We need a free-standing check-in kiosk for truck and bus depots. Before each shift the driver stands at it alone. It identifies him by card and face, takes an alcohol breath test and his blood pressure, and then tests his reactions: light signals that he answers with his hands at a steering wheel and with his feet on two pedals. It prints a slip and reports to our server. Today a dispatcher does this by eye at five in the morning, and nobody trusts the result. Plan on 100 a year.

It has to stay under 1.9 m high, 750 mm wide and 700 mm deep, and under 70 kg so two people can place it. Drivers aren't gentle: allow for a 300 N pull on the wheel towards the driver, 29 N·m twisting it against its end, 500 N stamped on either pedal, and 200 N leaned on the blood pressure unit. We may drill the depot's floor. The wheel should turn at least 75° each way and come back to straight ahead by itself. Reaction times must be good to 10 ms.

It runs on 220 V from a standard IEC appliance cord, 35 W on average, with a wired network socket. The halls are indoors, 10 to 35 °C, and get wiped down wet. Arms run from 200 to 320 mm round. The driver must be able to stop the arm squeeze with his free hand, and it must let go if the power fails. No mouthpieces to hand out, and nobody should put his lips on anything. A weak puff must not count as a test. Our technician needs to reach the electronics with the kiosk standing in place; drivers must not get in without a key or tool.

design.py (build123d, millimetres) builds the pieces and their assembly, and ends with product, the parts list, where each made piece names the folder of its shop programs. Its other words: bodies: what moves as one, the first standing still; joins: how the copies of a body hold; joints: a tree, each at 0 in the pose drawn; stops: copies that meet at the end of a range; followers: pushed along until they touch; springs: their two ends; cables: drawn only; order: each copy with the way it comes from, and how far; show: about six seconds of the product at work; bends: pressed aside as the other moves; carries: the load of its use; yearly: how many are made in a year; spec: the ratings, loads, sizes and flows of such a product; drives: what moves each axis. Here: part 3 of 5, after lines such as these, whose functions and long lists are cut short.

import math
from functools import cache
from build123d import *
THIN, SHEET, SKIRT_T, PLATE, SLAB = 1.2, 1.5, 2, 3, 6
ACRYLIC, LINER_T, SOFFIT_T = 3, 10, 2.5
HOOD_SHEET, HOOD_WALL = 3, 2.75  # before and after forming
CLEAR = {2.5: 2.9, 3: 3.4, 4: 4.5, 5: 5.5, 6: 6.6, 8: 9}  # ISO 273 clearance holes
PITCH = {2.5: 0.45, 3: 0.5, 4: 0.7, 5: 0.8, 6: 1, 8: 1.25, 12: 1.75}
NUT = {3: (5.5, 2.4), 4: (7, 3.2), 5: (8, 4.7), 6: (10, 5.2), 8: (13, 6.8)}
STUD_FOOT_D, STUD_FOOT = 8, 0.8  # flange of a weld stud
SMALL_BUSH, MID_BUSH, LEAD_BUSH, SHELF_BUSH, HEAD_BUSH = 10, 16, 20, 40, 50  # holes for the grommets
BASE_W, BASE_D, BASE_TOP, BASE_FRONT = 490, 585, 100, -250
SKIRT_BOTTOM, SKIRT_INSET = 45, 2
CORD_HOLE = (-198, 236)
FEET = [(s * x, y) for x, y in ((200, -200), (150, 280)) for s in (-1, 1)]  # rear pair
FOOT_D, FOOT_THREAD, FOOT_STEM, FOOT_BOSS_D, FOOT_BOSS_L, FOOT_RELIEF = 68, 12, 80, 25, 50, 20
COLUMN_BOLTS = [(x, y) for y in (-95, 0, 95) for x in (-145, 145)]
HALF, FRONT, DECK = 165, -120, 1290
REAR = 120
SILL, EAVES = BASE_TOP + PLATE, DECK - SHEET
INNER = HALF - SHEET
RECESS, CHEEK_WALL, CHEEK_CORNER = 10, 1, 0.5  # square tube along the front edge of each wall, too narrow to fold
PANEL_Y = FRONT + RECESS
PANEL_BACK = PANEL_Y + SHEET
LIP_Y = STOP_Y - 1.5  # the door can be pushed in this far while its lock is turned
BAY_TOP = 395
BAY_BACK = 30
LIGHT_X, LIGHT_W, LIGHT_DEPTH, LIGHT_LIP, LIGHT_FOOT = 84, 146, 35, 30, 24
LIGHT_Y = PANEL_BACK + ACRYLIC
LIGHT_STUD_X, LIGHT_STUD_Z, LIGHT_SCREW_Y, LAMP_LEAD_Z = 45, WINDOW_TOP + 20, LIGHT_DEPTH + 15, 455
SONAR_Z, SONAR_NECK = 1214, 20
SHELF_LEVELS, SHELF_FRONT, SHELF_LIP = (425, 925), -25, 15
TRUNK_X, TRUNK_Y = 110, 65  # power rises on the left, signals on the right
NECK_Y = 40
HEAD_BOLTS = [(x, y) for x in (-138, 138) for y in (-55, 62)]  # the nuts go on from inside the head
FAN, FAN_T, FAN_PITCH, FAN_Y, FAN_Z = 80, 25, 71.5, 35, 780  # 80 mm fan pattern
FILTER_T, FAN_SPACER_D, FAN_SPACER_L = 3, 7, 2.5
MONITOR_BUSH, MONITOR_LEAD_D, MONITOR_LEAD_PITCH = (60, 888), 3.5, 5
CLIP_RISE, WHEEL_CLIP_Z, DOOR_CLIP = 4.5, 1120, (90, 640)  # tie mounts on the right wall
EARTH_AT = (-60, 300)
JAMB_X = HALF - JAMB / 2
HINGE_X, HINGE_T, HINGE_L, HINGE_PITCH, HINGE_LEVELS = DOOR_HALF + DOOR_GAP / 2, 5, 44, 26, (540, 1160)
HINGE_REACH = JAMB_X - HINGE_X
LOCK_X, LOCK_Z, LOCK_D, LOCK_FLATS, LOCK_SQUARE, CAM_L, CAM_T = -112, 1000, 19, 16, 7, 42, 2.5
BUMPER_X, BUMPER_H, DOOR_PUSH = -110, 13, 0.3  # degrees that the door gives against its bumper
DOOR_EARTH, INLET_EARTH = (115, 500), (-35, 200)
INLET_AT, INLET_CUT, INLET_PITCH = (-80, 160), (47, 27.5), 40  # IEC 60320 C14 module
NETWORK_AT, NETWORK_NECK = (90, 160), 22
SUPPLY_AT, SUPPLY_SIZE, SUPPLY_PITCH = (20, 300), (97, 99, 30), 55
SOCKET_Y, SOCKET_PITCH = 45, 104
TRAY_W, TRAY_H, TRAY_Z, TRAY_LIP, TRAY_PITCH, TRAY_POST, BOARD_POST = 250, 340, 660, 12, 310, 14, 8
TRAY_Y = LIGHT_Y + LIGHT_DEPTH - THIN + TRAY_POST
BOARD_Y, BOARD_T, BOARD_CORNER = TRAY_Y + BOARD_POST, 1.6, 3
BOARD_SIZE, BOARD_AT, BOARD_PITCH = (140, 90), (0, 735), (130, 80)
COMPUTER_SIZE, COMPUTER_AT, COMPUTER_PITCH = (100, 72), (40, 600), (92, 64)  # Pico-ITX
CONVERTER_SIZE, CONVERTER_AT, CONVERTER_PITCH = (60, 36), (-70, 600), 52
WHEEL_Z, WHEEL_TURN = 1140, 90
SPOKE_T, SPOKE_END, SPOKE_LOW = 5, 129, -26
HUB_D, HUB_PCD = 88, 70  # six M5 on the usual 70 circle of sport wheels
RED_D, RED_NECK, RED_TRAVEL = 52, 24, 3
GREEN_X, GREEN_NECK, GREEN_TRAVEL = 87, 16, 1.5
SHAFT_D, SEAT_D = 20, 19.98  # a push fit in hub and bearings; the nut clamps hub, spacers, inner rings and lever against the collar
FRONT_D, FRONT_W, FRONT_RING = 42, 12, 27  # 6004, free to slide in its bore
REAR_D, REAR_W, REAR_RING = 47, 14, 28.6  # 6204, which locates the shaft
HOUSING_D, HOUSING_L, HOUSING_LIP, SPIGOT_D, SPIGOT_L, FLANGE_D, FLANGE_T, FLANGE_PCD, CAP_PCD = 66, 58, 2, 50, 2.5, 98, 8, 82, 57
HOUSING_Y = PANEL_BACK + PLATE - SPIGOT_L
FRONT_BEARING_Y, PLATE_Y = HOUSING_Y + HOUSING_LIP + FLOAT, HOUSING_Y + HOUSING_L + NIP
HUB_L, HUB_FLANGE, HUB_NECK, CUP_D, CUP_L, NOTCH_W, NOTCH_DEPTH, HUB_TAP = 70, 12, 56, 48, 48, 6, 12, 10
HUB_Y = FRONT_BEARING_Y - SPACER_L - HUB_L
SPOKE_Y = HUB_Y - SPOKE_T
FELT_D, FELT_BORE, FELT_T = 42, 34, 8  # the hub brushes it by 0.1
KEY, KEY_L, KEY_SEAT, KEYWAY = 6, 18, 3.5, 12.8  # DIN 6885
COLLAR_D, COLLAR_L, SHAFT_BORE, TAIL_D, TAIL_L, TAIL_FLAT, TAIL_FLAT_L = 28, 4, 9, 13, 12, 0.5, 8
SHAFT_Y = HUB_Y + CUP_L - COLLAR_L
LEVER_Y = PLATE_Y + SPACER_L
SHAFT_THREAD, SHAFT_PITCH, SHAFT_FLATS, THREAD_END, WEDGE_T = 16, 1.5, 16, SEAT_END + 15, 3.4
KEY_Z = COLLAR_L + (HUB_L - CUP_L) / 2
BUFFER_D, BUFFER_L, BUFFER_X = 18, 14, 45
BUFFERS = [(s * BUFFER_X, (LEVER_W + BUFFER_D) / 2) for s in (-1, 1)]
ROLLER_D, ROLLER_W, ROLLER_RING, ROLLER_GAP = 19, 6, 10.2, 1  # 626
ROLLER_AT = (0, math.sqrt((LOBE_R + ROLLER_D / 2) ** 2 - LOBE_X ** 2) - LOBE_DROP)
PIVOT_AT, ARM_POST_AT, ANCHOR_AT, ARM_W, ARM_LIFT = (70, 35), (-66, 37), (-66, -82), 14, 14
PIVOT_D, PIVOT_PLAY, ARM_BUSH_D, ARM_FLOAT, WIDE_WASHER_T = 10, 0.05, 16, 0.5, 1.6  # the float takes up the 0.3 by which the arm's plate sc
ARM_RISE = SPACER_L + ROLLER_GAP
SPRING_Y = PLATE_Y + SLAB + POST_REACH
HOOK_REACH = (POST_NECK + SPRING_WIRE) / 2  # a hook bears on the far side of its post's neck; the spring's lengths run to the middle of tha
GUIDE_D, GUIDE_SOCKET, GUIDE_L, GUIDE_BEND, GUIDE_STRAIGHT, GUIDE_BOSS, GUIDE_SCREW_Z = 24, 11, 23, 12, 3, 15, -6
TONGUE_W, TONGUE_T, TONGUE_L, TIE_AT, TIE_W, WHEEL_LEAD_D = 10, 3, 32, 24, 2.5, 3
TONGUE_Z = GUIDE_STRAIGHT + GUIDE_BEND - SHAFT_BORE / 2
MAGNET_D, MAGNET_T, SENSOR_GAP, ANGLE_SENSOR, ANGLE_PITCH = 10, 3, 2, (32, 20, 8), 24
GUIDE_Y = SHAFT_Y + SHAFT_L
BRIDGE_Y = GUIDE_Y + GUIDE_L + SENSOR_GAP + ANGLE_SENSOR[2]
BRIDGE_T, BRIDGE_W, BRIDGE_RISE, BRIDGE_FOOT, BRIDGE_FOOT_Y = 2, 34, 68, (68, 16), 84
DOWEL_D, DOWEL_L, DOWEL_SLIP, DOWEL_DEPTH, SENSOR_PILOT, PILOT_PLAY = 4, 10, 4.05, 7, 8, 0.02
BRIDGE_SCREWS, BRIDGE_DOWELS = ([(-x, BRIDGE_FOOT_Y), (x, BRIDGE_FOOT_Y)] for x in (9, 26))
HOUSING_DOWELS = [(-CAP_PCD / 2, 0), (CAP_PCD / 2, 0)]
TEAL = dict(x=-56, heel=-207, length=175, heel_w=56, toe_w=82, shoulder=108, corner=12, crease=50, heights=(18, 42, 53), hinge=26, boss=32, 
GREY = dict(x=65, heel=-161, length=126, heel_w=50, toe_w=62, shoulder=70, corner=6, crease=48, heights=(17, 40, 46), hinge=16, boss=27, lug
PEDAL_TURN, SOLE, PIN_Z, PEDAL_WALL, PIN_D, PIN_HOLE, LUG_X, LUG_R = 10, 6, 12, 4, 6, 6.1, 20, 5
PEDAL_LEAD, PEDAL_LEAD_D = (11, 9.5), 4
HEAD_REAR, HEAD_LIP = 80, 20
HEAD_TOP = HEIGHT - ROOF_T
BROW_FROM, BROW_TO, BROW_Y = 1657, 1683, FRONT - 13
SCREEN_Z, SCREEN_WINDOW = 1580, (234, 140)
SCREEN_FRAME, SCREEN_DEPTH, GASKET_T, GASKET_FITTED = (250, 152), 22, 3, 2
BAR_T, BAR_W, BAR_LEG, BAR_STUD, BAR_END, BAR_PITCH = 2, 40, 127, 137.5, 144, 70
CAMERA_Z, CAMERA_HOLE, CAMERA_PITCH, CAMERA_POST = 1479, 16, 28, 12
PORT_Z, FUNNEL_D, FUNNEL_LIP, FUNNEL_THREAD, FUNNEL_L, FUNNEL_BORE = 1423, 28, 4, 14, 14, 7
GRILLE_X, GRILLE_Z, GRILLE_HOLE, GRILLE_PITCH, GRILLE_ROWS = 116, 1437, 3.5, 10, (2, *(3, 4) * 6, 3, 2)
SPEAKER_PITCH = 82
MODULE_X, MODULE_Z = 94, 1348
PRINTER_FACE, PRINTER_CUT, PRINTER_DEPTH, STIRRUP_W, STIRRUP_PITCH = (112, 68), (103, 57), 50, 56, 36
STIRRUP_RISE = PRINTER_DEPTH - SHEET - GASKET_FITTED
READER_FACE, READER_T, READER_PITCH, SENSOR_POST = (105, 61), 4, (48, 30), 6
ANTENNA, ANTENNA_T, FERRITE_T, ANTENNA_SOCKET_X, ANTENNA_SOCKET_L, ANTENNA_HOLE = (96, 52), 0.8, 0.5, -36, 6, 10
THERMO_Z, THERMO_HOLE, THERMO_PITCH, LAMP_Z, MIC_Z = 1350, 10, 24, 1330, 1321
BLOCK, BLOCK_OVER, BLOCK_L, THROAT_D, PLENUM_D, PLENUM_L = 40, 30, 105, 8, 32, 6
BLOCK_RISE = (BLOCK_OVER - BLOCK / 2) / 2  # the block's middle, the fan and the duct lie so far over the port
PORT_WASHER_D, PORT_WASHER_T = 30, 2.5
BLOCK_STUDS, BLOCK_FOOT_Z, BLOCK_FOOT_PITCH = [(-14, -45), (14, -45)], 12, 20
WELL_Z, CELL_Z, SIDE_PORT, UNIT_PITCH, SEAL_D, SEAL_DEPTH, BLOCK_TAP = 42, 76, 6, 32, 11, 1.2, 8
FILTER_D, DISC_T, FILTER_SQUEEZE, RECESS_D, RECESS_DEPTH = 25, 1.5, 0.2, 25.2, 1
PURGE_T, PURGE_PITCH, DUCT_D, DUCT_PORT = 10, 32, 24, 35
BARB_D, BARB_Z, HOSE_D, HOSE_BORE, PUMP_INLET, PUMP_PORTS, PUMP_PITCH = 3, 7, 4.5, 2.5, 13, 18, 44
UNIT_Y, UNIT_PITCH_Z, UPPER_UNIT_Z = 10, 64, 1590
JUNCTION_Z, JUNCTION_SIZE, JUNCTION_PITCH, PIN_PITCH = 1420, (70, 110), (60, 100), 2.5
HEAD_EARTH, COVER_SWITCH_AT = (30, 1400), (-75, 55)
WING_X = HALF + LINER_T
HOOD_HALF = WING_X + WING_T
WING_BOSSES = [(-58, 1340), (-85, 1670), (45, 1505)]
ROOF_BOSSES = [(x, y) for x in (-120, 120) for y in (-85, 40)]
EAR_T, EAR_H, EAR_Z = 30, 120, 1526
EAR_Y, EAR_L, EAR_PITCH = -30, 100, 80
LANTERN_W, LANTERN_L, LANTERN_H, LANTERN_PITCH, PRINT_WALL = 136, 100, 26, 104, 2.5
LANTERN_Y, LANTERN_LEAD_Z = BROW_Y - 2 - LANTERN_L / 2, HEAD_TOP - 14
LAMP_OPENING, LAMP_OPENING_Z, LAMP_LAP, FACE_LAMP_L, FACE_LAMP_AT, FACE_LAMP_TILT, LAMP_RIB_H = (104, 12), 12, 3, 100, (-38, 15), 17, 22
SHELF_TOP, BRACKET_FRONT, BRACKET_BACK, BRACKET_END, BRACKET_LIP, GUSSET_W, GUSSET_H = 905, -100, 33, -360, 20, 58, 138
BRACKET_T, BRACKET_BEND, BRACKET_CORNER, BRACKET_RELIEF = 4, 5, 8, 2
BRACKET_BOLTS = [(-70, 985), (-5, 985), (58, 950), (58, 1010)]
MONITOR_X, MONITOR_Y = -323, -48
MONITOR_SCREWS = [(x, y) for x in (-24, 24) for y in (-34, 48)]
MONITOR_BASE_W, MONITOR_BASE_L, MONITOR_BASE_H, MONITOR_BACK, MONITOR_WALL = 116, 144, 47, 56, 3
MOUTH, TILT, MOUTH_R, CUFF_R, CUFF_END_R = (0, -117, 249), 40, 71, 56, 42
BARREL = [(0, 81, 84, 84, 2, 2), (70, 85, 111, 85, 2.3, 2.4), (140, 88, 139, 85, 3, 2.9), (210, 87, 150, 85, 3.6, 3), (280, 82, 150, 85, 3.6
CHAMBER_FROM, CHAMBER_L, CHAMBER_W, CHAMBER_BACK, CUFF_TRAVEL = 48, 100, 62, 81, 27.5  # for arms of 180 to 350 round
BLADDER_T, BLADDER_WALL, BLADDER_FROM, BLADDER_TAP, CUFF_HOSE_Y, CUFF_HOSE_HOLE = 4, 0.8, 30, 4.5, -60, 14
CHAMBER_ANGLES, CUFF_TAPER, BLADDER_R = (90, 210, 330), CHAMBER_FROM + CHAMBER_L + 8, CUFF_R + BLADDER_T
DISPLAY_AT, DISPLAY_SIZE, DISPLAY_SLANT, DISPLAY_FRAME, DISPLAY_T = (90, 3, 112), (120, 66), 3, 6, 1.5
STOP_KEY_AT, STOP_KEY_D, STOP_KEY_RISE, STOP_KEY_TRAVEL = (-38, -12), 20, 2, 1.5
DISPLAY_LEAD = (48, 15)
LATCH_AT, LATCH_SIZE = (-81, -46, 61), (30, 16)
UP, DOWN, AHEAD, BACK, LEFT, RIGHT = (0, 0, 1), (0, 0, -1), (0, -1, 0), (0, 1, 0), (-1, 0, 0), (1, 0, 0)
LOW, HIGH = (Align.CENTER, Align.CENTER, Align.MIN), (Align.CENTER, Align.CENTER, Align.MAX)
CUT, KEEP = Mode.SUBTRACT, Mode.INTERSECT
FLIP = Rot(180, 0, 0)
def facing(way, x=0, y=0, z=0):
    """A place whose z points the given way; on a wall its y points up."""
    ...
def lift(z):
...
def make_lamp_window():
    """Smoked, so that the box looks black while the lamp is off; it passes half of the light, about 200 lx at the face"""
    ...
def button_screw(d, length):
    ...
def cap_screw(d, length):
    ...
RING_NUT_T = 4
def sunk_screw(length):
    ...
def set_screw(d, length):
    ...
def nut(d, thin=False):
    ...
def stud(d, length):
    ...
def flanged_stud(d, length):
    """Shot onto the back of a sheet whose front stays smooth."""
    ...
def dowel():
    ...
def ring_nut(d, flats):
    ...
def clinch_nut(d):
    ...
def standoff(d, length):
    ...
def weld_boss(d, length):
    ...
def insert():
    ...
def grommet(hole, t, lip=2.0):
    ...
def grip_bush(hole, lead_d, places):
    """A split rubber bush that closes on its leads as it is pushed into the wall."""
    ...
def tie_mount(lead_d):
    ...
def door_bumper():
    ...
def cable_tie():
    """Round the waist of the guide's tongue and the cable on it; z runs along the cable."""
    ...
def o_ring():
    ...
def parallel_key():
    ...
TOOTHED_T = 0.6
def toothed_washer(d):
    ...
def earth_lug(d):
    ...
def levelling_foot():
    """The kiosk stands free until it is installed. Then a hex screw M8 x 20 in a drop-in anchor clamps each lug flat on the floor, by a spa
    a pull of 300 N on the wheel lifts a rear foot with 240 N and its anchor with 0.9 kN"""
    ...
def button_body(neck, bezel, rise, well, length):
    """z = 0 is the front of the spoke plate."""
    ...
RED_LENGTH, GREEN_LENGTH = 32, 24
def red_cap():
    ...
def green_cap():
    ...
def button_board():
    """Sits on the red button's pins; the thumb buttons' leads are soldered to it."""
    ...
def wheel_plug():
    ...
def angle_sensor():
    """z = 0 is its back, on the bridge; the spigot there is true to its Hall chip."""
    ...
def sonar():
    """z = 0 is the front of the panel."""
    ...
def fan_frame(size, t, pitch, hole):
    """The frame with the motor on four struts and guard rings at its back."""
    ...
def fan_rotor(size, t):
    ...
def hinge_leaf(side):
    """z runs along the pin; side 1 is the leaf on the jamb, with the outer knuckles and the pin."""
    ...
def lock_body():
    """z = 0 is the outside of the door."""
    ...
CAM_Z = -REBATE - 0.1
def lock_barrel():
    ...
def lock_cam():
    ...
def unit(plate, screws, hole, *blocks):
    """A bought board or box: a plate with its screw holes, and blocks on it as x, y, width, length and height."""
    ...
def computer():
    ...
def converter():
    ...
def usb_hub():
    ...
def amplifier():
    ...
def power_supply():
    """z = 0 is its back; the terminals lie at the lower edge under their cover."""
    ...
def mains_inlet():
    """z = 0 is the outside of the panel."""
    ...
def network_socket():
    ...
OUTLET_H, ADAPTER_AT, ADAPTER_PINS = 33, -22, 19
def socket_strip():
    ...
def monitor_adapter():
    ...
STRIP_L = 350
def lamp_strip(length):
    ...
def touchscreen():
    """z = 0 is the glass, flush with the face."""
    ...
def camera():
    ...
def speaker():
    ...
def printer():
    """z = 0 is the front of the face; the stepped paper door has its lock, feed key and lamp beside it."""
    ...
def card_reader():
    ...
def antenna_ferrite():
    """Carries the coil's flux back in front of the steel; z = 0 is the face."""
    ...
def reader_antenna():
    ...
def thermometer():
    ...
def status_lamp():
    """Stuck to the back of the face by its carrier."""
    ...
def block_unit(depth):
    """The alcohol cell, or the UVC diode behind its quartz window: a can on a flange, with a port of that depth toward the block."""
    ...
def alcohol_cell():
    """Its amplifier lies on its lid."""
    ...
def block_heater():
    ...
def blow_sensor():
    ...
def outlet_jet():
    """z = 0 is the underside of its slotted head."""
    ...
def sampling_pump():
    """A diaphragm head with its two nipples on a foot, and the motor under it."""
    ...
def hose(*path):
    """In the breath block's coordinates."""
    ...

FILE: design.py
def sample_hose():
    x, y, z = BLOCK / 2 + PUMP_INLET, BLOCK_OVER + BARB_Z, WELL_Z + PUMP_PORTS / 2
    return hose((0, y, CELL_Z + 10), (0, y, CELL_Z + 24), (x, y, CELL_Z + 24), (x, y, z), (x, 7, z))


def exhaust_hose():
    x, y, z, end = BLOCK / 2 + PUMP_INLET, BLOCK_OVER + 16, WELL_Z - PUMP_PORTS / 2, BLOCK_L + PURGE_T + DUCT_PORT
    return hose((x, 7, z), (x, y, z), (x, y, end), (0, y, end), (0, DUCT_D / 2 + 1 + BLOCK_RISE, end))


COVER_SWITCH_PITCH = 30


def cover_switch():
    with BuildPart() as part:
        add(unit((COVER_SWITCH_PITCH + 10, 20, 2), pair(COVER_SWITCH_PITCH), CLEAR[3], (0, 0, 16, 20, 34)))
        extrude(holes(Plane.XZ, (6, [(0, 28)])), COVER_SWITCH_AT[1] - HEAD_REAR)
    return part.part


# ---------------------------------------------------------------- blood pressure monitor, bought complete; the origin lies under its base

BORE = Plane(MOUTH, LEFT, (0, math.cos(math.radians(TILT)), -math.sin(math.radians(TILT))))


def barrel_section(place, half, under, over, above, below, inset):
    points = []
    for k in range(24):
        c, s = math.cos(k * math.pi / 12 - math.pi / 2), math.sin(k * math.pi / 12 - math.pi / 2)
        height, power = (over, above) if s > 0 else (under, below)
        r = (abs(c) ** power + abs(s) ** power) ** (-1 / power)
        points.append(((half - inset) * r * c, (height - inset) * r * s))
    with BuildSketch(BORE.offset(place)) as sketch:
        with BuildLine():
            Spline(*points, periodic=True)
        make_face()
    return sketch.sketch


@cache
def barrel(inset):
    with BuildPart() as part:
        loft([barrel_section(*row, inset) for row in BARREL])
        split(bisect_by=Plane.XY.offset(MONITOR_BASE_H + inset))
        split(bisect_by=Plane.XZ.offset(inset - MONITOR_BACK))
        if inset:
            split(bisect_by=BORE.offset(inset))
    return part.part


def flank(at, way):
    """A plane on the barrel's side whose x runs along the barrel."""
    return Plane(BORE.from_local_coords((-at[0], *at[1:])), BORE.z_dir, way)


DISPLAY = Plane(flank(DISPLAY_AT, RIGHT).location * Rot(0, -DISPLAY_SLANT, 0))
HOSE_WAY = Plane((0, CUFF_HOSE_Y, MONITOR_BASE_H - MONITOR_WALL))
DISPLAY_GLASS, STOP_KEY_FOOT = [size - 2 * DISPLAY_FRAME for size in DISPLAY_SIZE], DISPLAY_T + 1


def flank_boss(plane, size, radius):
    with BuildPart() as part:
        with BuildSketch(plane):
            RectangleRounded(*size, radius)
        extrude(amount=-20)
        fillet(part.faces().sort_by(Axis(plane.origin, plane.z_dir))[-1].edges(), 2)
    return part.part


def monitor_housing():
    with BuildPart() as part:
        add(barrel(0))
        add([flank_boss(DISPLAY, DISPLAY_SIZE, 12), flank_boss(flank(LATCH_AT, LEFT), LATCH_SIZE, 6)])
        add(barrel(MONITOR_WALL), mode=CUT)
        with BuildSketch(DISPLAY):
            RectangleRounded(*DISPLAY_GLASS, 7)
        extrude(amount=-DISPLAY_T, mode=CUT)
        extrude(holes(DISPLAY, (STOP_KEY_D + 0.2, [STOP_KEY_AT])), -STOP_KEY_FOOT - STOP_KEY_TRAVEL, mode=CUT)
        extrude(holes(DISPLAY, (8, [DISPLAY_LEAD])), -12, mode=CUT)
        extrude(holes(HOSE_WAY, (CUFF_HOSE_HOLE, [(0, 0)])), 3 * MONITOR_WALL, mode=CUT)
        with Locations(BORE):
            Cylinder(MOUTH_R, MONITOR_WALL + 1, align=LOW, mode=CUT)
            add(turned((0, 0), (CUFF_R + 2, 0), (CUFF_R + 2, CUFF_TAPER), (CUFF_END_R + 2, BARREL[-1][0]), (0, BARREL[-1][0])), mode=CUT)
    return part.part


def monitor_display():
    with BuildPart() as part:
        with BuildSketch():
            RectangleRounded(*DISPLAY_GLASS, 7)
            with Locations(STOP_KEY_AT):
                Circle(STOP_KEY_D / 2 + 0.1, mode=CUT)
        extrude(amount=-DISPLAY_T)
    return part.part


def stop_key():
    """Starts a reading; during one it cuts the pump and opens the vent, whatever the kiosk's computer does."""
    return turned((0, -STOP_KEY_FOOT), (STOP_KEY_D / 2, -STOP_KEY_FOOT), (STOP_KEY_D / 2, STOP_KEY_RISE, 1.5), (0, STOP_KEY_RISE))


def lobe_rooms(gap):
    return [place * Pos(CUFF_R, 0, -gap) * Box(CUFF_R, CHAMBER_W + 2 * gap, CHAMBER_L + 2 * gap, align=LOW, mode=Mode.PRIVATE) for place in CHAMBERS]


def cuff_sleeve():
    end, back, step = BARREL[-1][0], BLADDER_R + 2, CUFF_TAPER - 2
    with BuildPart() as part:
        with Locations(BORE):
            add(turned((MOUTH_R, 0), (MOUTH_R, 9), (back, 20), (back, CUFF_TAPER), (CUFF_R + 2, CUFF_TAPER), (CUFF_END_R + 2, end), (CUFF_END_R, end),
                       (CUFF_R, CUFF_TAPER), (CUFF_R, step), (BLADDER_R, step), (BLADDER_R, BLADDER_FROM), (CUFF_R, BLADDER_FROM), (CUFF_R, 18, 8),
                       (MOUTH_R - 8, 9), (MOUTH_R - 3, 8), (MOUTH_R - 1.5, 0)))
        add(lobe_rooms(0.1), mode=CUT)
        extrude(holes(HOSE_WAY, (CUFF_HOSE_HOLE, [(0, 0)])), 100, mode=CUT)
        split(bisect_by=Plane.XZ.offset(-MONITOR_BACK))
        split(bisect_by=Plane.XY.offset(MONITOR_BASE_H))
    return part.part

def cuff_bladder():
    length = CUFF_TAPER - 2 - BLADDER_FROM
    with BuildPart() as air:
        with Locations(BORE.offset(BLADDER_FROM + BLADDER_WALL)):
            add(tube(2 * (BLADDER_R - BLADDER_WALL), 2 * (CUFF_R + BLADDER_WALL), length - 2 * BLADDER_WALL))
        add(lobe_rooms(0.1 + BLADDER_WALL), mode=CUT)
    with BuildPart() as part:
        with Locations(BORE.offset(BLADDER_FROM)):
            add(tube(2 * BLADDER_R, 2 * CUFF_R, length))
        add([air.part, *lobe_rooms(0.1)], mode=CUT)
        extrude(holes(HOSE_WAY, (3, [(0, 0)]), (2, [(BLADDER_TAP, 0)])), BLADDER_INLET + 2 - HOSE_WAY.origin.Z, mode=CUT)
    return part.part


BLADDER_INLET = MOUTH[2] - (CUFF_HOSE_Y - MOUTH[1]) * math.tan(math.radians(TILT)) - BLADDER_R / math.cos(math.radians(TILT))
CHAMBERS = [BORE.location * Pos(0, 0, CHAMBER_FROM) * Rot(0, 0, angle) for angle in CHAMBER_ANGLES]


def cuff_chamber():
    """A lobe of the bladder; x points outward."""
    with BuildPart() as part:
        for inset, mode in ((0, Mode.ADD), (2 * BLADDER_WALL, CUT)):
            with BuildSketch(Plane.XY.offset(inset)):
                Circle(CHAMBER_BACK - inset)
                Circle(CUFF_R + inset, mode=CUT)
                Rectangle(2 * MOUTH_R, CHAMBER_W - 2 * inset, align=(Align.MIN, Align.CENTER), mode=KEEP)
            extrude(amount=CHAMBER_L - 2 * inset, mode=mode)
    return part.part


def monitor_plan(inset, z):
    half, end = MONITOR_BASE_W / 2 - inset, MONITOR_BASE_L / 2 - inset
    return outline([(half, -end - 10, 54 - inset), (half + 14, end, 12), (-half - 14, end, 12), (-half, -end - 10, 54 - inset)], Plane.XY.offset(z))


def monitor_base():
    """A plinth with a rounded chin; pump, valve and board lie inside."""
    with BuildPart() as part:
        loft([monitor_plan(inset, z) for inset, z in ((7, 0), (0, 11), (4, 16), (-6, MONITOR_BASE_H))], ruled=True)
        extrude(monitor_plan(10, MONITOR_WALL), MONITOR_BASE_H - 2 * MONITOR_WALL, mode=CUT)
        extrude(holes(Plane.XY, (10, MONITOR_SCREWS)), 12)
        extrude(holes(Plane.XY, (4, MONITOR_SCREWS)), 10, mode=CUT)
        extrude(holes(Plane.YZ.offset(MONITOR_BASE_W / 2 - 12), (8, [(-26, 20)])), 20, mode=CUT)
        extrude(holes(HOSE_WAY, (CUFF_HOSE_HOLE, [(0, 0)])), MONITOR_WALL, mode=CUT)
    return part.part


def cuff_pump():
    with BuildPart() as part:
        with BuildSketch(Plane.YZ):
            with Locations((0, 15)):
                RectangleRounded(30, 30, 10)
        extrude(amount=30)
        extrude(holes(Plane.YZ, (24, [(0, 15)])), -32)
        extrude(holes(Plane.YZ, (4, [(0, 15)])), 38)
    return part.part


def cuff_valve():
    with BuildPart() as part:
        Box(22, 14, 14, align=LOW)
        extrude(holes(Plane.YZ, (3, [(0, 7)])), 18)
    return part.part


def cuff_board():
    return unit((66, 26, BOARD_T), [], 0, (-15, 0, 12, 12, 1.5), (22, 0, 8, 8, 9), (4, 4, 7, 7, 8))


# ---------------------------------------------------------------- where things sit; a seat's z points away from the sheet that carries it

def seats(way, level, places):
    """Places on a level, front, rear or side face, given by their two other coordinates."""
    axis = [abs(v) for v in way].index(1)
    return [facing(way, *place[:axis], level, *place[axis:]) for place in places]


def on(place, points, z=0):
    return [place * Pos(x, y, z) for x, y in points]


def at(places, piece, z=0):
    return [place * lift(z) * piece for place in places]


def axle(y):
    return facing(BACK, 0, y, WHEEL_Z)


def behind_face(x, z, depth=0):
    return facing(BACK, x, FRONT + SHEET + depth, z)


FACE_BACK = FRONT + SHEET
FOOT_SEATS = seats(DOWN, BASE_TOP - SLAB, FEET)
COLUMN_SEATS = seats(DOWN, SILL, COLUMN_BOLTS)
LIGHT_BOXES = [Pos(s * LIGHT_X, LIGHT_Y, BAY_TOP) for s in (-1, 1)]
LIGHT_STUDS = seats(BACK, PANEL_BACK, [(x, LIGHT_STUD_Z) for x, _ in LIGHT_SCREWS])
TRAY_SEATS = seats(BACK, TRAY_Y, corners(2 * LIGHT_X, TRAY_PITCH, (0, TRAY_Z)))
BOARD_SEATS = seats(BACK, TRAY_Y, TRAY_POSTS)
BOARD, COMPUTER, CONVERTER = seats(BACK, BOARD_Y, [BOARD_AT, COMPUTER_AT, CONVERTER_AT])
FAN_SEATS, FAN_PLACE = seats(LEFT, HALF, FAN_HOLES), facing(LEFT, INNER - FAN_SPACER_L - THIN, FAN_Y, FAN_Z)
SOCKET_HOLES = pair(SOCKET_PITCH, at=(0, SOCKET_Y))
INLET_FACE = REAR + THIN
INLET_SEATS = seats(BACK, INLET_FACE, pair(0, INLET_PITCH, INLET_AT))
JAMB_HOLES, DOOR_HOLES = [(JAMB_X, z) for z in HINGE_HOLES], [(HINGE_X - HINGE_REACH, z) for z in HINGE_HOLES]
HINGES = [Pos(HINGE_X, REAR + HINGE_T, z) for z in HINGE_LEVELS]
LOCK = facing(BACK, LOCK_X, REAR, LOCK_Z)
EARTH, DOOR_STUD, HEAD_STUD = facing(BACK, EARTH_AT[0], BAY_BACK, EARTH_AT[1]), facing(AHEAD, DOOR_EARTH[0], REAR - THIN, DOOR_EARTH[1]), facing(RIGHT, -INNER,
        *HEAD_EARTH)
# The incoming earth lies first on the stud, under a washer and nut of its own; the four bonds follow under a second nut
EARTH_FOOT, EARTH_TURNS, SECOND_EARTH = EARTH * lift(STUD_FOOT), (0, 90, 180, 270, 315), 1 + TOOTHED_T + NUT[5][1]
EARTH_LEVELS = (0, *(SECOND_EARTH + k for k in range(4)))
EARTH_CLAMPS = [EARTH_FOOT * lift(EARTH_LEVELS[k] + 1) for k in (0, -1)]
BONDS = [DOOR_STUD, facing(AHEAD, INLET_EARTH[0], REAR, INLET_EARTH[1]) * Rot(0, 0, 180), HEAD_STUD * lift(STUD_FOOT)]
BRACKET_SEATS = seats(LEFT, -HALF - BRACKET_T, BRACKET_BOLTS)
MONITOR = Pos(MONITOR_X, MONITOR_Y, SHELF_TOP)

FLANGE_SEATS = on(axle(PANEL_BACK), ring(FLANGE_PCD, 4))
FRONT_BEARING, REAR_BEARING = axle(FRONT_BEARING_Y), axle(PLATE_Y - REAR_W)
PLATE_BACK, SPOKE_FRONT, GUIDE = axle(PLATE_Y + SLAB), axle(SPOKE_Y), axle(GUIDE_Y)
PIVOT, ROLLER = PLATE_BACK * Pos(*PIVOT_AT), axle(LEVER_Y) * Pos(*ROLLER_AT)
GUIDE_SCREW = GUIDE * facing(RIGHT, 0, 0, GUIDE_SCREW_Z)
GREEN_SEATS = on(SPOKE_FRONT, pair(2 * GREEN_X)[::-1])
WIRE_EXIT = GUIDE_Y + TONGUE_Z + WHEEL_LEAD_D / 2
SPRING_TOP, SPRING_FOOT = ((-x, SPRING_Y, WHEEL_Z + y + s * HOOK_REACH) for (x, y), s in ((ARM_POST_AT, 1), (ANCHOR_AT, -1)))

PEDALS = (TEAL, GREY)
HEELS = [Pos(p["x"], p["heel"], BASE_TOP) for p in PEDALS]
PINS = [heel * facing(RIGHT, 0, p["hinge"], PIN_Z) for heel, p in zip(HEELS, PEDALS)]

HEAD_SEATS = seats(UP, EAVES, HEAD_BOLTS)
WING_SEATS = seats(RIGHT, WING_X, WING_BOSSES) + seats(LEFT, -WING_X, WING_BOSSES)
ROOF_SEATS, LANTERN_SEATS = seats(UP, HEAD_TOP + SOFFIT_T, ROOF_BOSSES), seats(UP, HEAD_TOP + SOFFIT_T, LANTERN_SCREWS)
EAR_SEATS = seats(RIGHT, HOOD_HALF, EAR_SCREWS) + seats(LEFT, -HOOD_HALF, EAR_SCREWS)
BARS = [behind_face(0, SCREEN_Z + s * BAR_PITCH / 2) for s in (-1, 1)]
BAR_SEATS = seats(BACK, FACE_BACK, corners(2 * BAR_STUD, BAR_PITCH, (0, SCREEN_Z)))
CAMERA_SEATS = seats(BACK, FACE_BACK, corners(CAMERA_PITCH, CAMERA_PITCH, (0, CAMERA_Z)))
SPEAKER_SEATS = seats(BACK, FACE_BACK, corners(2 * GRILLE_X, SPEAKER_PITCH, (0, GRILLE_Z)))
READER_SEATS = seats(BACK, FACE_BACK, corners(*READER_PITCH, (MODULE_X, MODULE_Z)))
READER_FRONT, READER = facing(AHEAD, MODULE_X, FRONT, MODULE_Z), behind_face(MODULE_X, MODULE_Z, SENSOR_POST)
THERMO_SEATS = seats(BACK, FACE_BACK, pair(THERMO_PITCH, at=(0, THERMO_Z)))
UNIT_SEATS = seats(LEFT, HALF, UPPER_POSTS + JUNCTION_POSTS) + seats(RIGHT, -HALF, UPPER_POSTS)
USB_HUB, JUNCTION = seats(LEFT, HALF - BOARD_POST, [(UNIT_Y, UPPER_UNIT_Z), (UNIT_Y, JUNCTION_Z)])
AMPLIFIER = facing(RIGHT, BOARD_POST - HALF, UNIT_Y, UPPER_UNIT_Z)
COVER_SWITCH_SEATS = seats(UP, DECK + SHEET, pair(COVER_SWITCH_PITCH, at=COVER_SWITCH_AT))
PORT = behind_face(0, PORT_Z)
BREATH = PORT * lift(PORT_WASHER_T)
CELL, UVC, BLOW, PUMP = (BREATH * seat.location for seat in (CELL_SEAT, UVC_SEAT, BLOW_SEAT, PUMP_SEAT))
TOPSIDE, UNDERSIDE, PURGE, WARMER = (BREATH * seat.location for seat in (CAP_SEAT, BOWL_SEAT, FAN_SEAT, HEATER_SEAT))
BLOCK_SCREWS = on(CELL, pair(UNIT_PITCH), 2) + on(UVC, pair(UNIT_PITCH), 2) + on(PUMP, pair(PUMP_PITCH), 2) + on(UNDERSIDE, BLOCK_FEET, SHEET)
LANTERN = Pos(0, LANTERN_Y, HEAD_TOP - LANTERN_H)
STOP_KEY = MONITOR * DISPLAY.location * Pos(*STOP_KEY_AT)

if __name__ == "__main__":
    shelf, white_panel, light_box, liner, ear = make_shelf(), make_white_panel(), make_light_box(), make_hood_liner(), make_side_block()
    assembly = Compound(children=[
        Pos(0, 0, BASE_TOP - SLAB) * make_base_plate(),  # Base plate-1
        Pos(0, 0, SKIRT_BOTTOM) * make_front_skirt(),  # Front skirt-1
        Pos(0, 0, SKIRT_BOTTOM) * make_rear_skirt(),  # Rear skirt-1
        *at(FOOT_SEATS, make_foot_boss()),  # Foot boss
        *at([Pos(x, y) * Rot(0, 0, 180 * (y > 0)) for x, y in FEET], levelling_foot()),  # Levelling foot
        *at(FOOT_SEATS, nut(FOOT_THREAD, True), FOOT_BOSS_L),  # Foot nut
        Pos(*CORD_HOLE, BASE_TOP - SLAB) * grommet(MID_BUSH, SLAB, 4),  # Cord grommet-1

        Pos(0, 0, BASE_TOP) * make_column_floor(),  # Column floor-1
        *at(COLUMN_SEATS, stud(8, 20)),  # Column stud
        *at(COLUMN_SEATS, toothed_washer(8), PLATE + SLAB),  # Column washer
        *at(COLUMN_SEATS, nut(8), PLATE + SLAB + TOOTHED_T),  # Column nut
        Pos(-HALF, 0, SILL) * make_left_side(),  # Left side-1
        Pos(HALF, 0, SILL) * make_right_side(),  # Right side-1
        *at(seats(UP, SILL, pair(2 * INNER - RECESS, at=(0, FRONT + RECESS / 2))), make_cheek()),  # Cheek
        facing(AHEAD, 0, PANEL_BACK, WHEEL_Z) * make_front_panel(),  # Front panel-1
        Pos(0, 0, SILL) * make_pedal_bay(),  # Pedal bay-1
        axle(PANEL_BACK) * make_wheel_doubler(),  # Wheel doubler-1
        facing(RIGHT, -INNER, *DOUBLER_AT) * make_bracket_doubler(),  # Bracket doubler-1
        *[Pos(0, SHELF_Y, z) * shelf for z in SHELF_LEVELS],  # Shelf
        Pos(0, 0, DECK) * make_top_deck(),  # Top deck-1
        *at(seats(AHEAD, REAR - SHEET, INLET_PANEL_SCREWS + JAMB_HOLES), clinch_nut(4)),  # Jamb nut
        *at(seats(DOWN, BAY_TOP - SHEET, LIGHT_SCREWS), clinch_nut(4)),  # Bay nut
        *at(seats(DOWN, SHELF_LEVELS[0] - THIN, SOCKET_HOLES), clinch_nut(4)),  # Shelf nut
        *at(seats(RIGHT, PLATE - INNER, BRACKET_BOLTS), clinch_nut(6)),  # Bracket nut
        *at(LIGHT_STUDS, flanged_stud(4, 10)),  # Panel stud
        *at(FAN_SEATS, stud(4, 35)),  # Fan stud
        *at(FLANGE_SEATS, stud(6, 20)),  # Housing stud
        EARTH * flanged_stud(5, 20),  # Earth stud-1
        *at([place for z in SHELF_LEVELS for place in seats(DOWN, z, pair(2 * TRUNK_X, at=(0, TRUNK_Y)))], grommet(SHELF_BUSH, THIN)),  # Shelf grommet
        *at(seats(AHEAD, BAY_BACK, PEDAL_BUSHES), grip_bush(SMALL_BUSH, PEDAL_LEAD_D, [(0, 0)])),  # Pedal grommet
        facing(RIGHT, -HALF, *MONITOR_BUSH) * grip_bush(LEAD_BUSH, MONITOR_LEAD_D, pair(MONITOR_LEAD_PITCH)),  # Monitor grommet-1
        facing(LEFT, INNER, WIRE_EXIT, WHEEL_CLIP_Z) * tie_mount(WHEEL_LEAD_D),  # Wheel lead tie-1
        facing(LEFT, INNER, *DOOR_CLIP) * tie_mount(2.5),  # Door lead tie-1
        facing(BACK, BUMPER_X, LIP_Y, SHELF_LEVELS[1] - SHELF_LIP / 2 - 1) * door_bumper(),  # Door bumper-1
        *[facing(AHEAD, s * LIGHT_X, LIGHT_Y, BAY_TOP) * white_panel for s in (-1, 1)],  # White panel
        *at(LIGHT_BOXES, light_box),  # Light box
        *at(TRAY_SEATS, standoff(4, TRAY_POST), -TRAY_POST),  # Tray standoff
        *at(seats(AHEAD, TRAY_Y - TRAY_POST, pair(2 * LIGHT_X, at=(0, LAMP_LEAD_Z + 15 + STRIP_L / 2))), lamp_strip(STRIP_L)),  # Lamp strip
        *at(seats(BACK, TRAY_Y - TRAY_POST, pair(2 * LIGHT_X, at=(0, LAMP_LEAD_Z))), grommet(SMALL_BUSH, THIN)),  # Box grommet
        *at(LIGHT_STUDS, nut(4), ACRYLIC + THIN),  # Panel nut
        *at(seats(UP, BAY_TOP + THIN, LIGHT_SCREWS), button_screw(4, 6)),  # Light box screw
        facing(BACK, 0, PANEL_Y, SONAR_Z) * sonar(),  # Presence sensor-1
        facing(BACK, 0, PANEL_BACK, SONAR_Z) * ring_nut(SONAR_NECK, 25),  # Sensor nut-1
        facing(LEFT, INNER, FAN_Y, FAN_Z) * make_fan_filter(),  # Fan filter-1
        *at(FAN_SEATS, tube(FAN_SPACER_D, 4.3, FAN_SPACER_L), SHEET),  # Fan spacer
        FAN_PLACE * lift(-THIN) * make_fan_grille(),  # Fan grille-1
        FAN_PLACE * fan_frame(FAN, FAN_T, FAN_PITCH, 4.4),  # Fan frame-1
        FAN_PLACE * fan_rotor(FAN, FAN_T),  # Fan rotor-1
        *at(FAN_SEATS, nut(4), SHEET + FAN_SPACER_L + THIN + FAN_T),  # Fan nut

        Pos(0, TRAY_Y, TRAY_Z) * make_electronics_tray(),  # Electronics tray-1
        *at(BOARD_SEATS, standoff(3, BOARD_POST)),  # Board standoff
        BOARD * make_input_board(),  # Input board-1
        COMPUTER * computer(),  # Computer-1
        CONVERTER * converter(),  # Converter-1
        *at(BOARD_SEATS, button_screw(3, 6), BOARD_POST + BOARD_T),  # Board screw
        *at(TRAY_SEATS, button_screw(4, 8), THIN),  # Tray screw
        Pos(0, SOCKET_Y, SHELF_LEVELS[0]) * socket_strip(),  # Socket strip-1
        *at(seats(UP, SHELF_LEVELS[0], SOCKET_HOLES), button_screw(4, 8), 3),  # Socket screw
        Pos(ADAPTER_AT, SOCKET_Y, SHELF_LEVELS[0] + OUTLET_H) * monitor_adapter(),  # Monitor adapter-1
        *[EARTH_FOOT * lift(level) * Rot(0, 0, turn) * earth_lug(5) for level, turn in zip(EARTH_LEVELS, EARTH_TURNS)],  # Earth lug
        *at(EARTH_CLAMPS, toothed_washer(5)),  # Earth washer
        *at(EARTH_CLAMPS, nut(5), TOOTHED_T),  # Earth nut
        facing(AHEAD, 0, INLET_FACE, INLET_Z) * make_inlet_panel(),  # Inlet panel-1
        facing(BACK, INLET_AT[0], INLET_FACE, INLET_AT[1]) * mains_inlet(),  # Mains inlet-1
        *at(INLET_SEATS, button_screw(3, 10), 3),  # Inlet screw
        *at([seat * FLIP for seat in INLET_SEATS], nut(3), THIN),  # Inlet nut
        facing(BACK, NETWORK_AT[0], INLET_FACE, NETWORK_AT[1]) * network_socket(),  # Network socket-1
        facing(AHEAD, NETWORK_AT[0], REAR, NETWORK_AT[1]) * ring_nut(NETWORK_NECK, 27),  # Network nut-1
        facing(AHEAD, SUPPLY_AT[0], REAR, SUPPLY_AT[1]) * power_supply(),  # Power supply-1
        *at(seats(BACK, INLET_FACE, pair(0, SUPPLY_PITCH, SUPPLY_AT)), button_screw(3, 6)),  # Supply screw
        *at(seats(BACK, INLET_FACE, INLET_PANEL_SCREWS), button_screw(4, 6)),  # Inlet panel screw

        facing(BACK, 0, REAR, DOOR_Z) * make_door(),  # Door-1
        *at(seats(AHEAD, REAR - THIN, DOOR_HOLES), clinch_nut(4)),  # Door nut
        *at(HINGES, hinge_leaf(1)),  # Jamb leaf
        *at(HINGES, hinge_leaf(-1)),  # Door leaf
        *at(seats(BACK, REAR + HINGE_T, JAMB_HOLES), sunk_screw(10)),  # Jamb screw
        *at(seats(BACK, REAR + HINGE_T, DOOR_HOLES), sunk_screw(10)),  # Door screw
        LOCK * lock_body(),  # Lock body-1
        LOCK * lift(-THIN) * FLIP * ring_nut(LOCK_D, 24),  # Lock nut-1
        LOCK * Rot(0, 0, 90) * lock_barrel(),  # Lock barrel-1
        LOCK * Rot(0, 0, 90) * lock_cam(),  # Lock cam-1
        LOCK * lift(CAM_Z - CAM_T) * FLIP * tube(12, 4.3, 1),  # Cam washer-1
        LOCK * lift(CAM_Z - CAM_T - 1) * FLIP * button_screw(4, 8),  # Cam screw-1
        *at(BONDS[:2], stud(4, 10), -THIN),  # Cover stud
        HEAD_STUD * flanged_stud(4, 8),  # Bonding stud-1
        *at(BONDS, earth_lug(4)),  # Bonding lug
        *at(BONDS, toothed_washer(4), 1),  # Bonding washer
        *at(BONDS, nut(4), 1 + TOOTHED_T),  # Bonding nut

        axle(HOUSING_Y) * make_bearing_housing(),  # Bearing housing-1
        FRONT_BEARING * tube(FRONT_D, FRONT_RING + 0.1, FRONT_W, 0.3),  # Bearing outer ring-1
        FRONT_BEARING * tube(FRONT_RING, SHAFT_D, FRONT_W, 0.3),  # Bearing inner ring-1
        FRONT_BEARING * lift(FRONT_W) * make_bearing_sleeve(),  # Bearing sleeve-1
        REAR_BEARING * tube(REAR_D, REAR_RING + 0.1, REAR_W, 0.3),  # Rear bearing outer ring-1
        REAR_BEARING * tube(REAR_RING, SHAFT_D, REAR_W, 0.3),  # Rear bearing inner ring-1
        *at(FLANGE_SEATS, nut(6), PLATE + FLANGE_T),  # Housing nut
        axle(PLATE_Y) * make_stop_plate(),  # Stop plate-1
        *at(on(PLATE_BACK, HOUSING_DOWELS, -DOWEL_L) + on(PLATE_BACK, BRIDGE_DOWELS, -SLAB), dowel()),  # Plate dowel
        *at(on(PLATE_BACK, ring(CAP_PCD, 4)), button_screw(4, 16)),  # Stop plate screw
        *at(on(PLATE_BACK, BUFFERS), tube(BUFFER_D, 6.2, BUFFER_L, 0.5)),  # Buffer
        *at(on(PLATE_BACK, BUFFERS), cap_screw(6, 20), BUFFER_L),  # Buffer screw
        *at([PLATE_BACK * Pos(*ANCHOR_AT), PLATE_BACK * Pos(*ARM_POST_AT, ARM_RISE) * FLIP], make_anchor_post()),  # Anchor post
        axle(PANEL_Y - FELT_T) * make_dust_ring(),  # Dust ring-1
        axle(SHAFT_Y) * make_steering_shaft(),  # Steering shaft-1
        axle(SHAFT_Y) * Pos(SHAFT_D / 2 - KEY_SEAT, 0, KEY_Z) * parallel_key(),  # Hub key-1
        axle(HUB_Y) * make_wheel_hub(),  # Wheel hub-1
        *at([axle(HUB_Y + HUB_L), axle(PLATE_Y)], make_shaft_spacer()),  # Shaft spacer
        axle(LEVER_Y) * make_steering_lever(),  # Steering lever-1
        axle(LEVER_Y + SLAB) * tube(25.4, 17, WEDGE_T),  # Shaft washer-1
        axle(LEVER_Y + SLAB + WEDGE_T) * nut(SHAFT_THREAD, True),  # Shaft nut-1
        PIVOT * make_arm_bush(),  # Arm bush-1
        PLATE_BACK * lift(ARM_RISE) * make_centring_arm(),  # Centring arm-1
        PIVOT * lift(ARM_BUSH_L) * tube(18, 6.4, WIDE_WASHER_T),  # Arm washer-1
        PIVOT * lift(ARM_BUSH_L + WIDE_WASHER_T) * cap_screw(6, 30),  # Arm screw-1
        ROLLER * tube(ROLLER_D, ROLLER_RING + 0.1, ROLLER_W, 0.3),  # Roller outer ring-1
        ROLLER * tube(ROLLER_RING, 6, ROLLER_W, 0.3),  # Roller inner ring-1
        ROLLER * lift(ROLLER_W) * tube(10, 6.2, ROLLER_GAP),  # Roller spacer-1
        ROLLER * FLIP * cap_screw(6, 16),  # Roller screw-1
        Pos(SPRING_FOOT) * make_centring_spring(),  # Centring spring-1
        GUIDE * make_cable_guide(),  # Cable guide-1
        GUIDE_SCREW * lift(GUIDE_BOSS) * insert(),  # Guide insert-1
        GUIDE_SCREW * lift(TAIL_D / 2 - TAIL_FLAT + 10) * set_screw(4, 10),  # Set screw-1
        GUIDE * lift(GUIDE_L - MAGNET_T) * solid_of([(MAGNET_D / 2, 0), (MAGNET_D / 2, MAGNET_T)]),  # Angle magnet-1
        GUIDE * facing(AHEAD, 0, -TIE_AT, TONGUE_Z) * cable_tie(),  # Guide tie-1
        PLATE_BACK * make_sensor_bridge(),  # Sensor bridge-1
        *at(on(PLATE_BACK, BRIDGE_SCREWS), button_screw(4, 8), BRIDGE_T),  # Bridge screw

        axle(BRIDGE_Y) * FLIP * angle_sensor(),  # Angle sensor-1
        *at(on(axle(BRIDGE_Y), pair(ANGLE_PITCH)), button_screw(3, 6), BRIDGE_T),  # Angle sensor screw
        SPOKE_FRONT * wheel_core(),  # Spoke plate-1
        SPOKE_FRONT * wheel_rim(),  # Wheel rim-1
        *at([seat * FLIP for seat in on(SPOKE_FRONT, ring(HUB_PCD, 6, 90))], button_screw(5, 12)),  # Hub screw
        SPOKE_FRONT * button_body(RED_NECK, RED_D + 4, 5, 18, RED_LENGTH),  # Red button body-1
        SPOKE_FRONT * lift(SPOKE_T) * ring_nut(RED_NECK, 30),  # Red button nut-1
        SPOKE_FRONT * red_cap(),  # Red button cap-1
        SPOKE_FRONT * lift(RED_LENGTH) * button_board(),  # Button board-1
        SPOKE_FRONT * lift(RED_LENGTH) * wheel_plug(),  # Wheel plug-1
        *at(GREEN_SEATS, button_body(GREEN_NECK, 20, 2.5, 11, GREEN_LENGTH)),  # Green button body
        *at(GREEN_SEATS, ring_nut(GREEN_NECK, 19), SPOKE_T),  # Green button nut
        *at(GREEN_SEATS, green_cap()),  # Green button cap

        HEELS[0] * teal_base(),  # Teal base-1
        HEELS[1] * grey_base(),  # Grey base-1
        HEELS[0] * teal_treadle(),  # Teal treadle-1
        HEELS[1] * grey_treadle(),  # Grey treadle-1
        PINS[0] * pedal_pin(TEAL),  # Teal pin-1
        PINS[1] * pedal_pin(GREY),  # Grey pin-1
        *at(seats(UP, BASE_TOP + SOLE, HEEL_SCREWS), button_screw(4, 12)),  # Heel screw
        *at(seats(DOWN, BASE_TOP - SLAB, TOE_SCREWS), button_screw(4, 12)),  # Toe screw

        Pos(0, 0, DECK) * make_head_shell(),  # Head shell-1
        Pos(-HALF, 0, DECK) * make_left_head_side(),  # Left head side-1
        Pos(HALF, 0, DECK) * make_right_head_side(),  # Right head side-1
        *at(HEAD_SEATS, stud(5, 10)),  # Head stud
        *at(HEAD_SEATS, nut(5), 2 * SHEET),  # Head nut
        Pos(0, NECK_Y, EAVES) * grommet(HEAD_BUSH, 2 * SHEET),  # Neck grommet-1
        facing(BACK, 0, BROW_Y, LANTERN_LEAD_Z) * grommet(SMALL_BUSH, SHEET, 1),  # Lamp grommet-1
        *at(seats(AHEAD, HEAD_REAR - SHEET, COVER_SCREWS), clinch_nut(4)),  # Cover nut
        facing(AHEAD, 0, HEAD_REAR + THIN, COVER_Z) * make_head_cover(),  # Head cover-1
        *at(seats(BACK, HEAD_REAR + THIN, COVER_SCREWS), button_screw(4, 6)),  # Cover screw
        behind_face(0, SCREEN_Z) * make_screen_gasket(),  # Screen gasket-1
        behind_face(0, SCREEN_Z, -SHEET) * touchscreen(),  # Touchscreen-1
        *at(BARS, make_screen_bar(), STUD_FOOT),  # Screen bar
        *at(BAR_SEATS, flanged_stud(4, 8)),  # Screen stud
        *at(BAR_SEATS, nut(4), STUD_FOOT + BAR_T),  # Screen nut
        *at(CAMERA_SEATS, weld_boss(2.5, CAMERA_POST)),  # Camera boss
        behind_face(0, CAMERA_Z, CAMERA_POST) * camera(),  # Camera-1
        *at(CAMERA_SEATS, cap_screw(2.5, 6), CAMERA_POST + BOARD_T),  # Camera screw
        *at([behind_face(s * GRILLE_X, GRILLE_Z) for s in (-1, 1)], speaker(), STUD_FOOT),  # Speaker
        *at(SPEAKER_SEATS + COVER_SWITCH_SEATS, flanged_stud(3, 8)),  # Small stud
        *at(SPEAKER_SEATS + COVER_SWITCH_SEATS, nut(3), STUD_FOOT + 2),  # Small nut
        facing(AHEAD, -MODULE_X, FRONT, MODULE_Z) * make_printer_gasket(),  # Printer gasket-1
        behind_face(-MODULE_X, MODULE_Z, -SHEET - GASKET_FITTED) * printer(),  # Printer-1
        behind_face(-MODULE_X, MODULE_Z) * make_printer_stirrup(),  # Printer stirrup-1
        *at(on(behind_face(-MODULE_X, MODULE_Z), pair(STIRRUP_PITCH)), button_screw(3, 8), STIRRUP_RISE + SHEET),  # Printer screw
        READER_FRONT * antenna_ferrite(),  # Antenna ferrite-1
        READER_FRONT * lift(FERRITE_T) * reader_antenna(),  # Reader antenna-1
        READER_FRONT * make_reader_window(),  # Reader window-1
        *at(READER_SEATS, weld_boss(3, SENSOR_POST)),  # Reader boss
        READER * card_reader(),  # Card reader-1
        *at(READER_SEATS, button_screw(3, 6), SENSOR_POST + BOARD_T),  # Reader screw
        *at(THERMO_SEATS, weld_boss(2.5, SENSOR_POST)),  # Thermometer boss
        behind_face(0, THERMO_Z, SENSOR_POST) * thermometer(),  # Thermometer-1
        *at(THERMO_SEATS, cap_screw(2.5, 6), SENSOR_POST + BOARD_T),  # Thermometer screw
        facing(AHEAD, 0, FACE_BACK + 1, LAMP_Z) * status_lamp(),  # Status lamp-1
        behind_face(0, MIC_Z) * solid_of([(4.8, 0), (4.8, 5)]),  # Microphone-1
        PORT * make_port_washer(),  # Port washer-1
        BREATH * make_breath_block(),  # Breath block-1
        BREATH * make_block_bracket(),  # Block bracket-1
        *at(on(PORT, BLOCK_STUDS), flanged_stud(4, 8)),  # Block stud
        *at(on(PORT, BLOCK_STUDS), nut(4), STUD_FOOT + SHEET),  # Block nut
        PORT * lift(-SHEET) * make_breath_funnel(),  # Breath funnel-1
        UNDERSIDE * FLIP * make_filter_bowl(),  # Filter bowl-1
        TOPSIDE * lift(-SEAT_DEPTH) * solid_of([(FILTER_D / 2, 0), (FILTER_D / 2, DISC_T)]),  # Breath filter-1
        TOPSIDE * FLIP * make_filter_cap(),  # Filter cap-1
        BREATH * JET_SEAT.location * outlet_jet(),  # Outlet jet-1
        WARMER * block_heater(),  # Block heater-1
        *at([CELL, UVC], o_ring(), -SEAL_DEPTH / 2),  # Port seal
        CELL * alcohol_cell(),  # Alcohol cell-1
        UVC * block_unit(1),  # UVC source-1
        BLOW * blow_sensor(),  # Blow sensor-1
        PUMP * sampling_pump(),  # Sampling pump-1
        *at(BLOCK_SCREWS, button_screw(3, 8)),  # Block screw
        BREATH * sample_hose(),  # Sample hose-1
        BREATH * exhaust_hose(),  # Exhaust hose-1
        PURGE * fan_frame(BLOCK, PURGE_T, PURGE_PITCH, CLEAR[3]),  # Purge fan frame-1
        PURGE * fan_rotor(BLOCK, PURGE_T),  # Purge fan rotor-1
        PURGE * lift(PURGE_T) * make_exhaust_duct(),  # Exhaust duct-1
        *at(on(PURGE, corners(PURGE_PITCH, PURGE_PITCH)), cap_screw(3, 20), PURGE_T + 3),  # Duct screw
        *at(UNIT_SEATS, standoff(3, BOARD_POST)),  # Unit standoff
        USB_HUB * usb_hub(),  # USB hub-1
        JUNCTION * make_head_junction(),  # Head junction-1
        AMPLIFIER * amplifier(),  # Amplifier-1
        *at(UNIT_SEATS, button_screw(3, 6), BOARD_POST + BOARD_T),  # Unit screw
        Pos(*COVER_SWITCH_AT, DECK + SHEET + STUD_FOOT) * cover_switch(),  # Cover switch-1

        *[facing(RIGHT, x, 0, EAR_Z) * liner for x in (-WING_X, HALF)],  # Hood liner
        facing(LEFT, -WING_X, 0, EAR_Z) * make_left_wing(),  # Left wing-1
        facing(RIGHT, WING_X, 0, EAR_Z) * make_right_wing(),  # Right wing-1
        Pos(0, ROOF_Y, HEAD_TOP) * make_hood_roof(),  # Hood roof-1
        Pos(0, ROOF_Y, HEAD_TOP) * make_hood_soffit(),  # Hood soffit-1
        *at(WING_SEATS + ROOF_SEATS + LANTERN_SEATS, make_hood_boss()),  # Hood boss
        *at([seat * FLIP for seat in WING_SEATS + ROOF_SEATS + LANTERN_SEATS], insert()),  # Hood insert
        *at([seat * FLIP for seat in WING_SEATS], button_screw(4, 20), LINER_T + SHEET),  # Wing screw
        *at([seat * FLIP for seat in ROOF_SEATS], button_screw(4, 12), SOFFIT_T + SHEET),  # Roof screw
        *[facing(way, way[0] * HOOD_HALF, EAR_Y, EAR_Z) * ear for way in (RIGHT, LEFT)],  # Side block
        *at([seat * FLIP for seat in EAR_SEATS], insert()),  # Side block insert
        *at([seat * FLIP for seat in EAR_SEATS], button_screw(4, 10), HOOD_WALL),  # Side block screw
        LANTERN * make_lamp_housing(),  # Lamp housing-1
        LANTERN * LAMP_SEAT * Rot(0, 0, 90) * lamp_strip(FACE_LAMP_L),  # Face lamp-1
        LANTERN * facing(BACK, 0, PRINT_WALL - LANTERN_L / 2, LAMP_OPENING_Z) * make_lamp_window(),  # Lamp window-1
        *at([seat * FLIP for seat in LANTERN_SEATS], button_screw(4, 12), SOFFIT_T + 3),  # Lamp screw

        Pos(-HALF, 0, SHELF_TOP) * make_monitor_bracket(),  # Monitor bracket-1
        *at(BRACKET_SEATS, button_screw(6, 16)),  # Bracket screw
        MONITOR * monitor_base(),  # Monitor base-1
        MONITOR * monitor_housing(),  # Monitor housing-1
        MONITOR * cuff_sleeve(),  # Cuff sleeve-1
        MONITOR * cuff_bladder(),  # Cuff bladder-1
        MONITOR * DISPLAY.location * monitor_display(),  # Monitor display-1
        STOP_KEY * stop_key(),  # Monitor stop key-1
        *at([MONITOR * place for place in CHAMBERS], cuff_chamber()),  # Cuff chamber
        MONITOR * Pos(-5, 15, MONITOR_WALL) * cuff_pump(),  # Cuff pump-1
        MONITOR * Pos(5, -12, MONITOR_WALL) * cuff_valve(),  # Cuff valve-1
        MONITOR * Pos(0, -36, 12) * cuff_board(),  # Cuff board-1
        *at([seat * FLIP for seat in on(MONITOR, MONITOR_SCREWS)], button_screw(4, 12), BRACKET_T),  # Monitor screw
    ])


# ---------------------------------------------------------------- product

CHARCOAL, ORANGE, BLACK, ZINC = "#333437 paint", "#f0341c plastic", "#141416 plastic", "zinc steel"
STEEL, MILD, TURNING, ALUMINIUM = "steel DC01", "mild steel S235", "free-cutting steel 11SMnPb30", "aluminium 6061-T6"
MONITOR_NAME = "arm-in blood pressure monitor 6 V 6 W, USB, with pneumatic cuff actuator, pump motor, vent valve and start and stop key"
WHEEL_NAME = "two-spoke sport steering wheel 316 mm, polyurethane on an aluminium core, six M5 on 70, with button holes"
ANTENNA_NAME = "RFID antenna 96 x 52, 13.56 MHz, on self-adhesive ferrite 0.5 (permeability 150), tuned for mounting on steel"
TEAL_NAME, GREY_NAME = (f"{size} foot switch with return spring and plugged lead, momentary, IP54, 30 V 0.1 A" for size in ("large", "small"))


def made(material, finish, *names):
    return {name: {"folder": name.lower().replace(" ", "_"), "material": material, "finish": finish} for name in names}


def standard(size, *names, **more):
    return {name: {"bought": size, **more} for name in names}


def bought(what, material, finish, grams, *threads):
    return {"bought": what, "material": material, "finish": finish, "grams": grams, **({"threads": list(threads)} if threads else {})}


def thread(male, d, start, end, at=(0, 0), pitch=None):
    return {"male": male, "d": d, "pitch": pitch or PITCH[d], "from": [*at, start], "to": [*at, end]}


def weld_stud(d, length, grams):
    return bought(f"wide-flange weld stud M{d} x {length}", MILD, "steel", grams, thread(True, d, STUD_FOOT, length))


def tapped_stud(d, length, grams):
    return bought(f"wide-flange tapped weld boss M{d} x {length}", MILD, "steel", grams, thread(False, d, length, 0.8))


def panel_nut(d, pitch, material, finish, grams):
    return bought(f"ring nut M{d} x {pitch}", material, finish, grams, thread(False, d, 0, RING_NUT_T, pitch=pitch))


def relief_bush(hole, grams):
    return bought(f"split strain-relief grommet for a {hole} mm hole", "rubber EPDM", "black rubber", grams)


def rubber_grommet(hole, grams):
    return bought(f"cable grommet for a {hole} mm hole", "rubber EPDM", "black rubber", grams)


pieces = {
    **made(MILD, CHARCOAL, "Base plate", "Front skirt", "Rear skirt", "Foot boss", "Column floor", "Cheek", "Wheel doubler", "Bracket doubler"),
    **made(STEEL, CHARCOAL, "Left side", "Right side", "Front panel", "Pedal bay", "Shelf", "Top deck", "Door", "Inlet panel",
           "Head shell", "Left head side", "Right head side", "Head cover"),
    **made(STEEL, "white paint", "Light box"),
    **made("galvanised steel DX51D", ZINC, "Electronics tray", "Screen bar", "Printer stirrup", "Sensor bridge", "Block bracket", "Fan grille"),
    **made(MILD, ZINC, "Stop plate", "Centring arm"),
    **made("structural steel S355", ZINC, "Steering lever"),
    **made(TURNING, ZINC, "Shaft spacer", "Anchor post"),
    **made("brass C360", "brass", "Arm bush"),
    **made("steel C45", "blackened steel", "Steering shaft"),
    **made("spring steel", "steel", "Centring spring"),
    **made("stainless steel 304", "stainless steel", "Monitor bracket"),
    **made(ALUMINIUM, "aluminium", "Bearing housing", "Bearing sleeve", "Breath block"),
    **made(ALUMINIUM, "#141416 paint", "Wheel hub"),
    **made("acrylic", "#eef1f4 plastic", "White panel"),
    **made("acrylic", BLACK, "Reader window"),
    **made("acrylic", "#1c1d20 plastic", "Lamp window"),
    **made("acetal (POM)", "white plastic", "Breath funnel"),
    **made("acetal (POM)", BLACK, "Filter bowl", "Filter cap"),
    **made("ABS", ORANGE, "Left wing", "Right wing", "Hood roof", "Hood soffit"),
    **made("ABS", BLACK, "Hood liner", "Hood boss", "Port washer"),
    **made("PA12", BLACK, "Cable guide", "Side block", "Lamp housing", "Exhaust duct"),
    **made("felt", "black felt", "Dust ring", "Fan filter"),
    **made("foam", "black foam", "Screen gasket", "Printer gasket"),
    **made("FR4", "green plastic", "Input board", "Head junction"),

    **standard("ISO7380 M3x6", "Board screw", "Supply screw", "Reader screw", "Unit screw", "Angle sensor screw"),
    **standard("ISO7380 M3x8", "Printer screw", "Block screw"),
    **standard("ISO7380 M3x10", "Inlet screw"),
    **standard("ISO7380 M4x6", "Light box screw", "Inlet panel screw", "Cover screw"),
    **standard("ISO7380 M4x8", "Tray screw", "Socket screw", "Bridge screw", "Cam screw"),
    "Cam washer": bought("wide washer ISO 7093 M4", MILD, ZINC, 0.8),
    **standard("ISO7380 M4x10", "Side block screw"),
    **standard("ISO7380 M4x12", "Heel screw", "Toe screw", "Roof screw", "Lamp screw", "Monitor screw"),
    **standard("ISO7380 M4x16", "Stop plate screw"),
    **standard("ISO7380 M4x20", "Wing screw"),
    **standard("ISO7380 M5x12", "Hub screw"),
    **standard("ISO7380 M6x16", "Bracket screw"),
    **standard("ISO4762 M2.5x6", "Camera screw", "Thermometer screw"),
    **standard("ISO4762 M3x20", "Duct screw"),
    **standard("ISO4762 M6x16", "Roller screw"),
    **standard("ISO4762 M6x20", "Buffer screw"),
    **standard("ISO4762 M6x30", "Arm screw"),
    **standard("ISO10642 M4x10", "Jamb screw", "Door screw"),
    **standard("ISO4026 M4x10", "Set screw"),
    **standard("ISO2338 4x10", "Plate dowel"),
    **standard("ISO4032 M3", "Inlet nut", "Small nut"),
    **standard("ISO4032 M4", "Panel nut", "Fan nut", "Bonding nut", "Screen nut", "Block nut"),
    **standard("ISO4032 M5", "Earth nut", "Head nut"),
    **standard("ISO4032 M6", "Housing nut"),
    **standard("ISO4032 M8", "Column nut"),
    **standard("ISO4035 M12", "Foot nut"),
    **standard("ISO4035 M16x1.5", "Shaft nut"),
    **standard("STUD M4x35", "Fan stud", finish=CHARCOAL),
    **standard("STUD M4x10", "Cover stud", finish=CHARCOAL),
    **standard("STUD M5x10", "Head stud"),
    **standard("STUD M6x20", "Housing stud"),
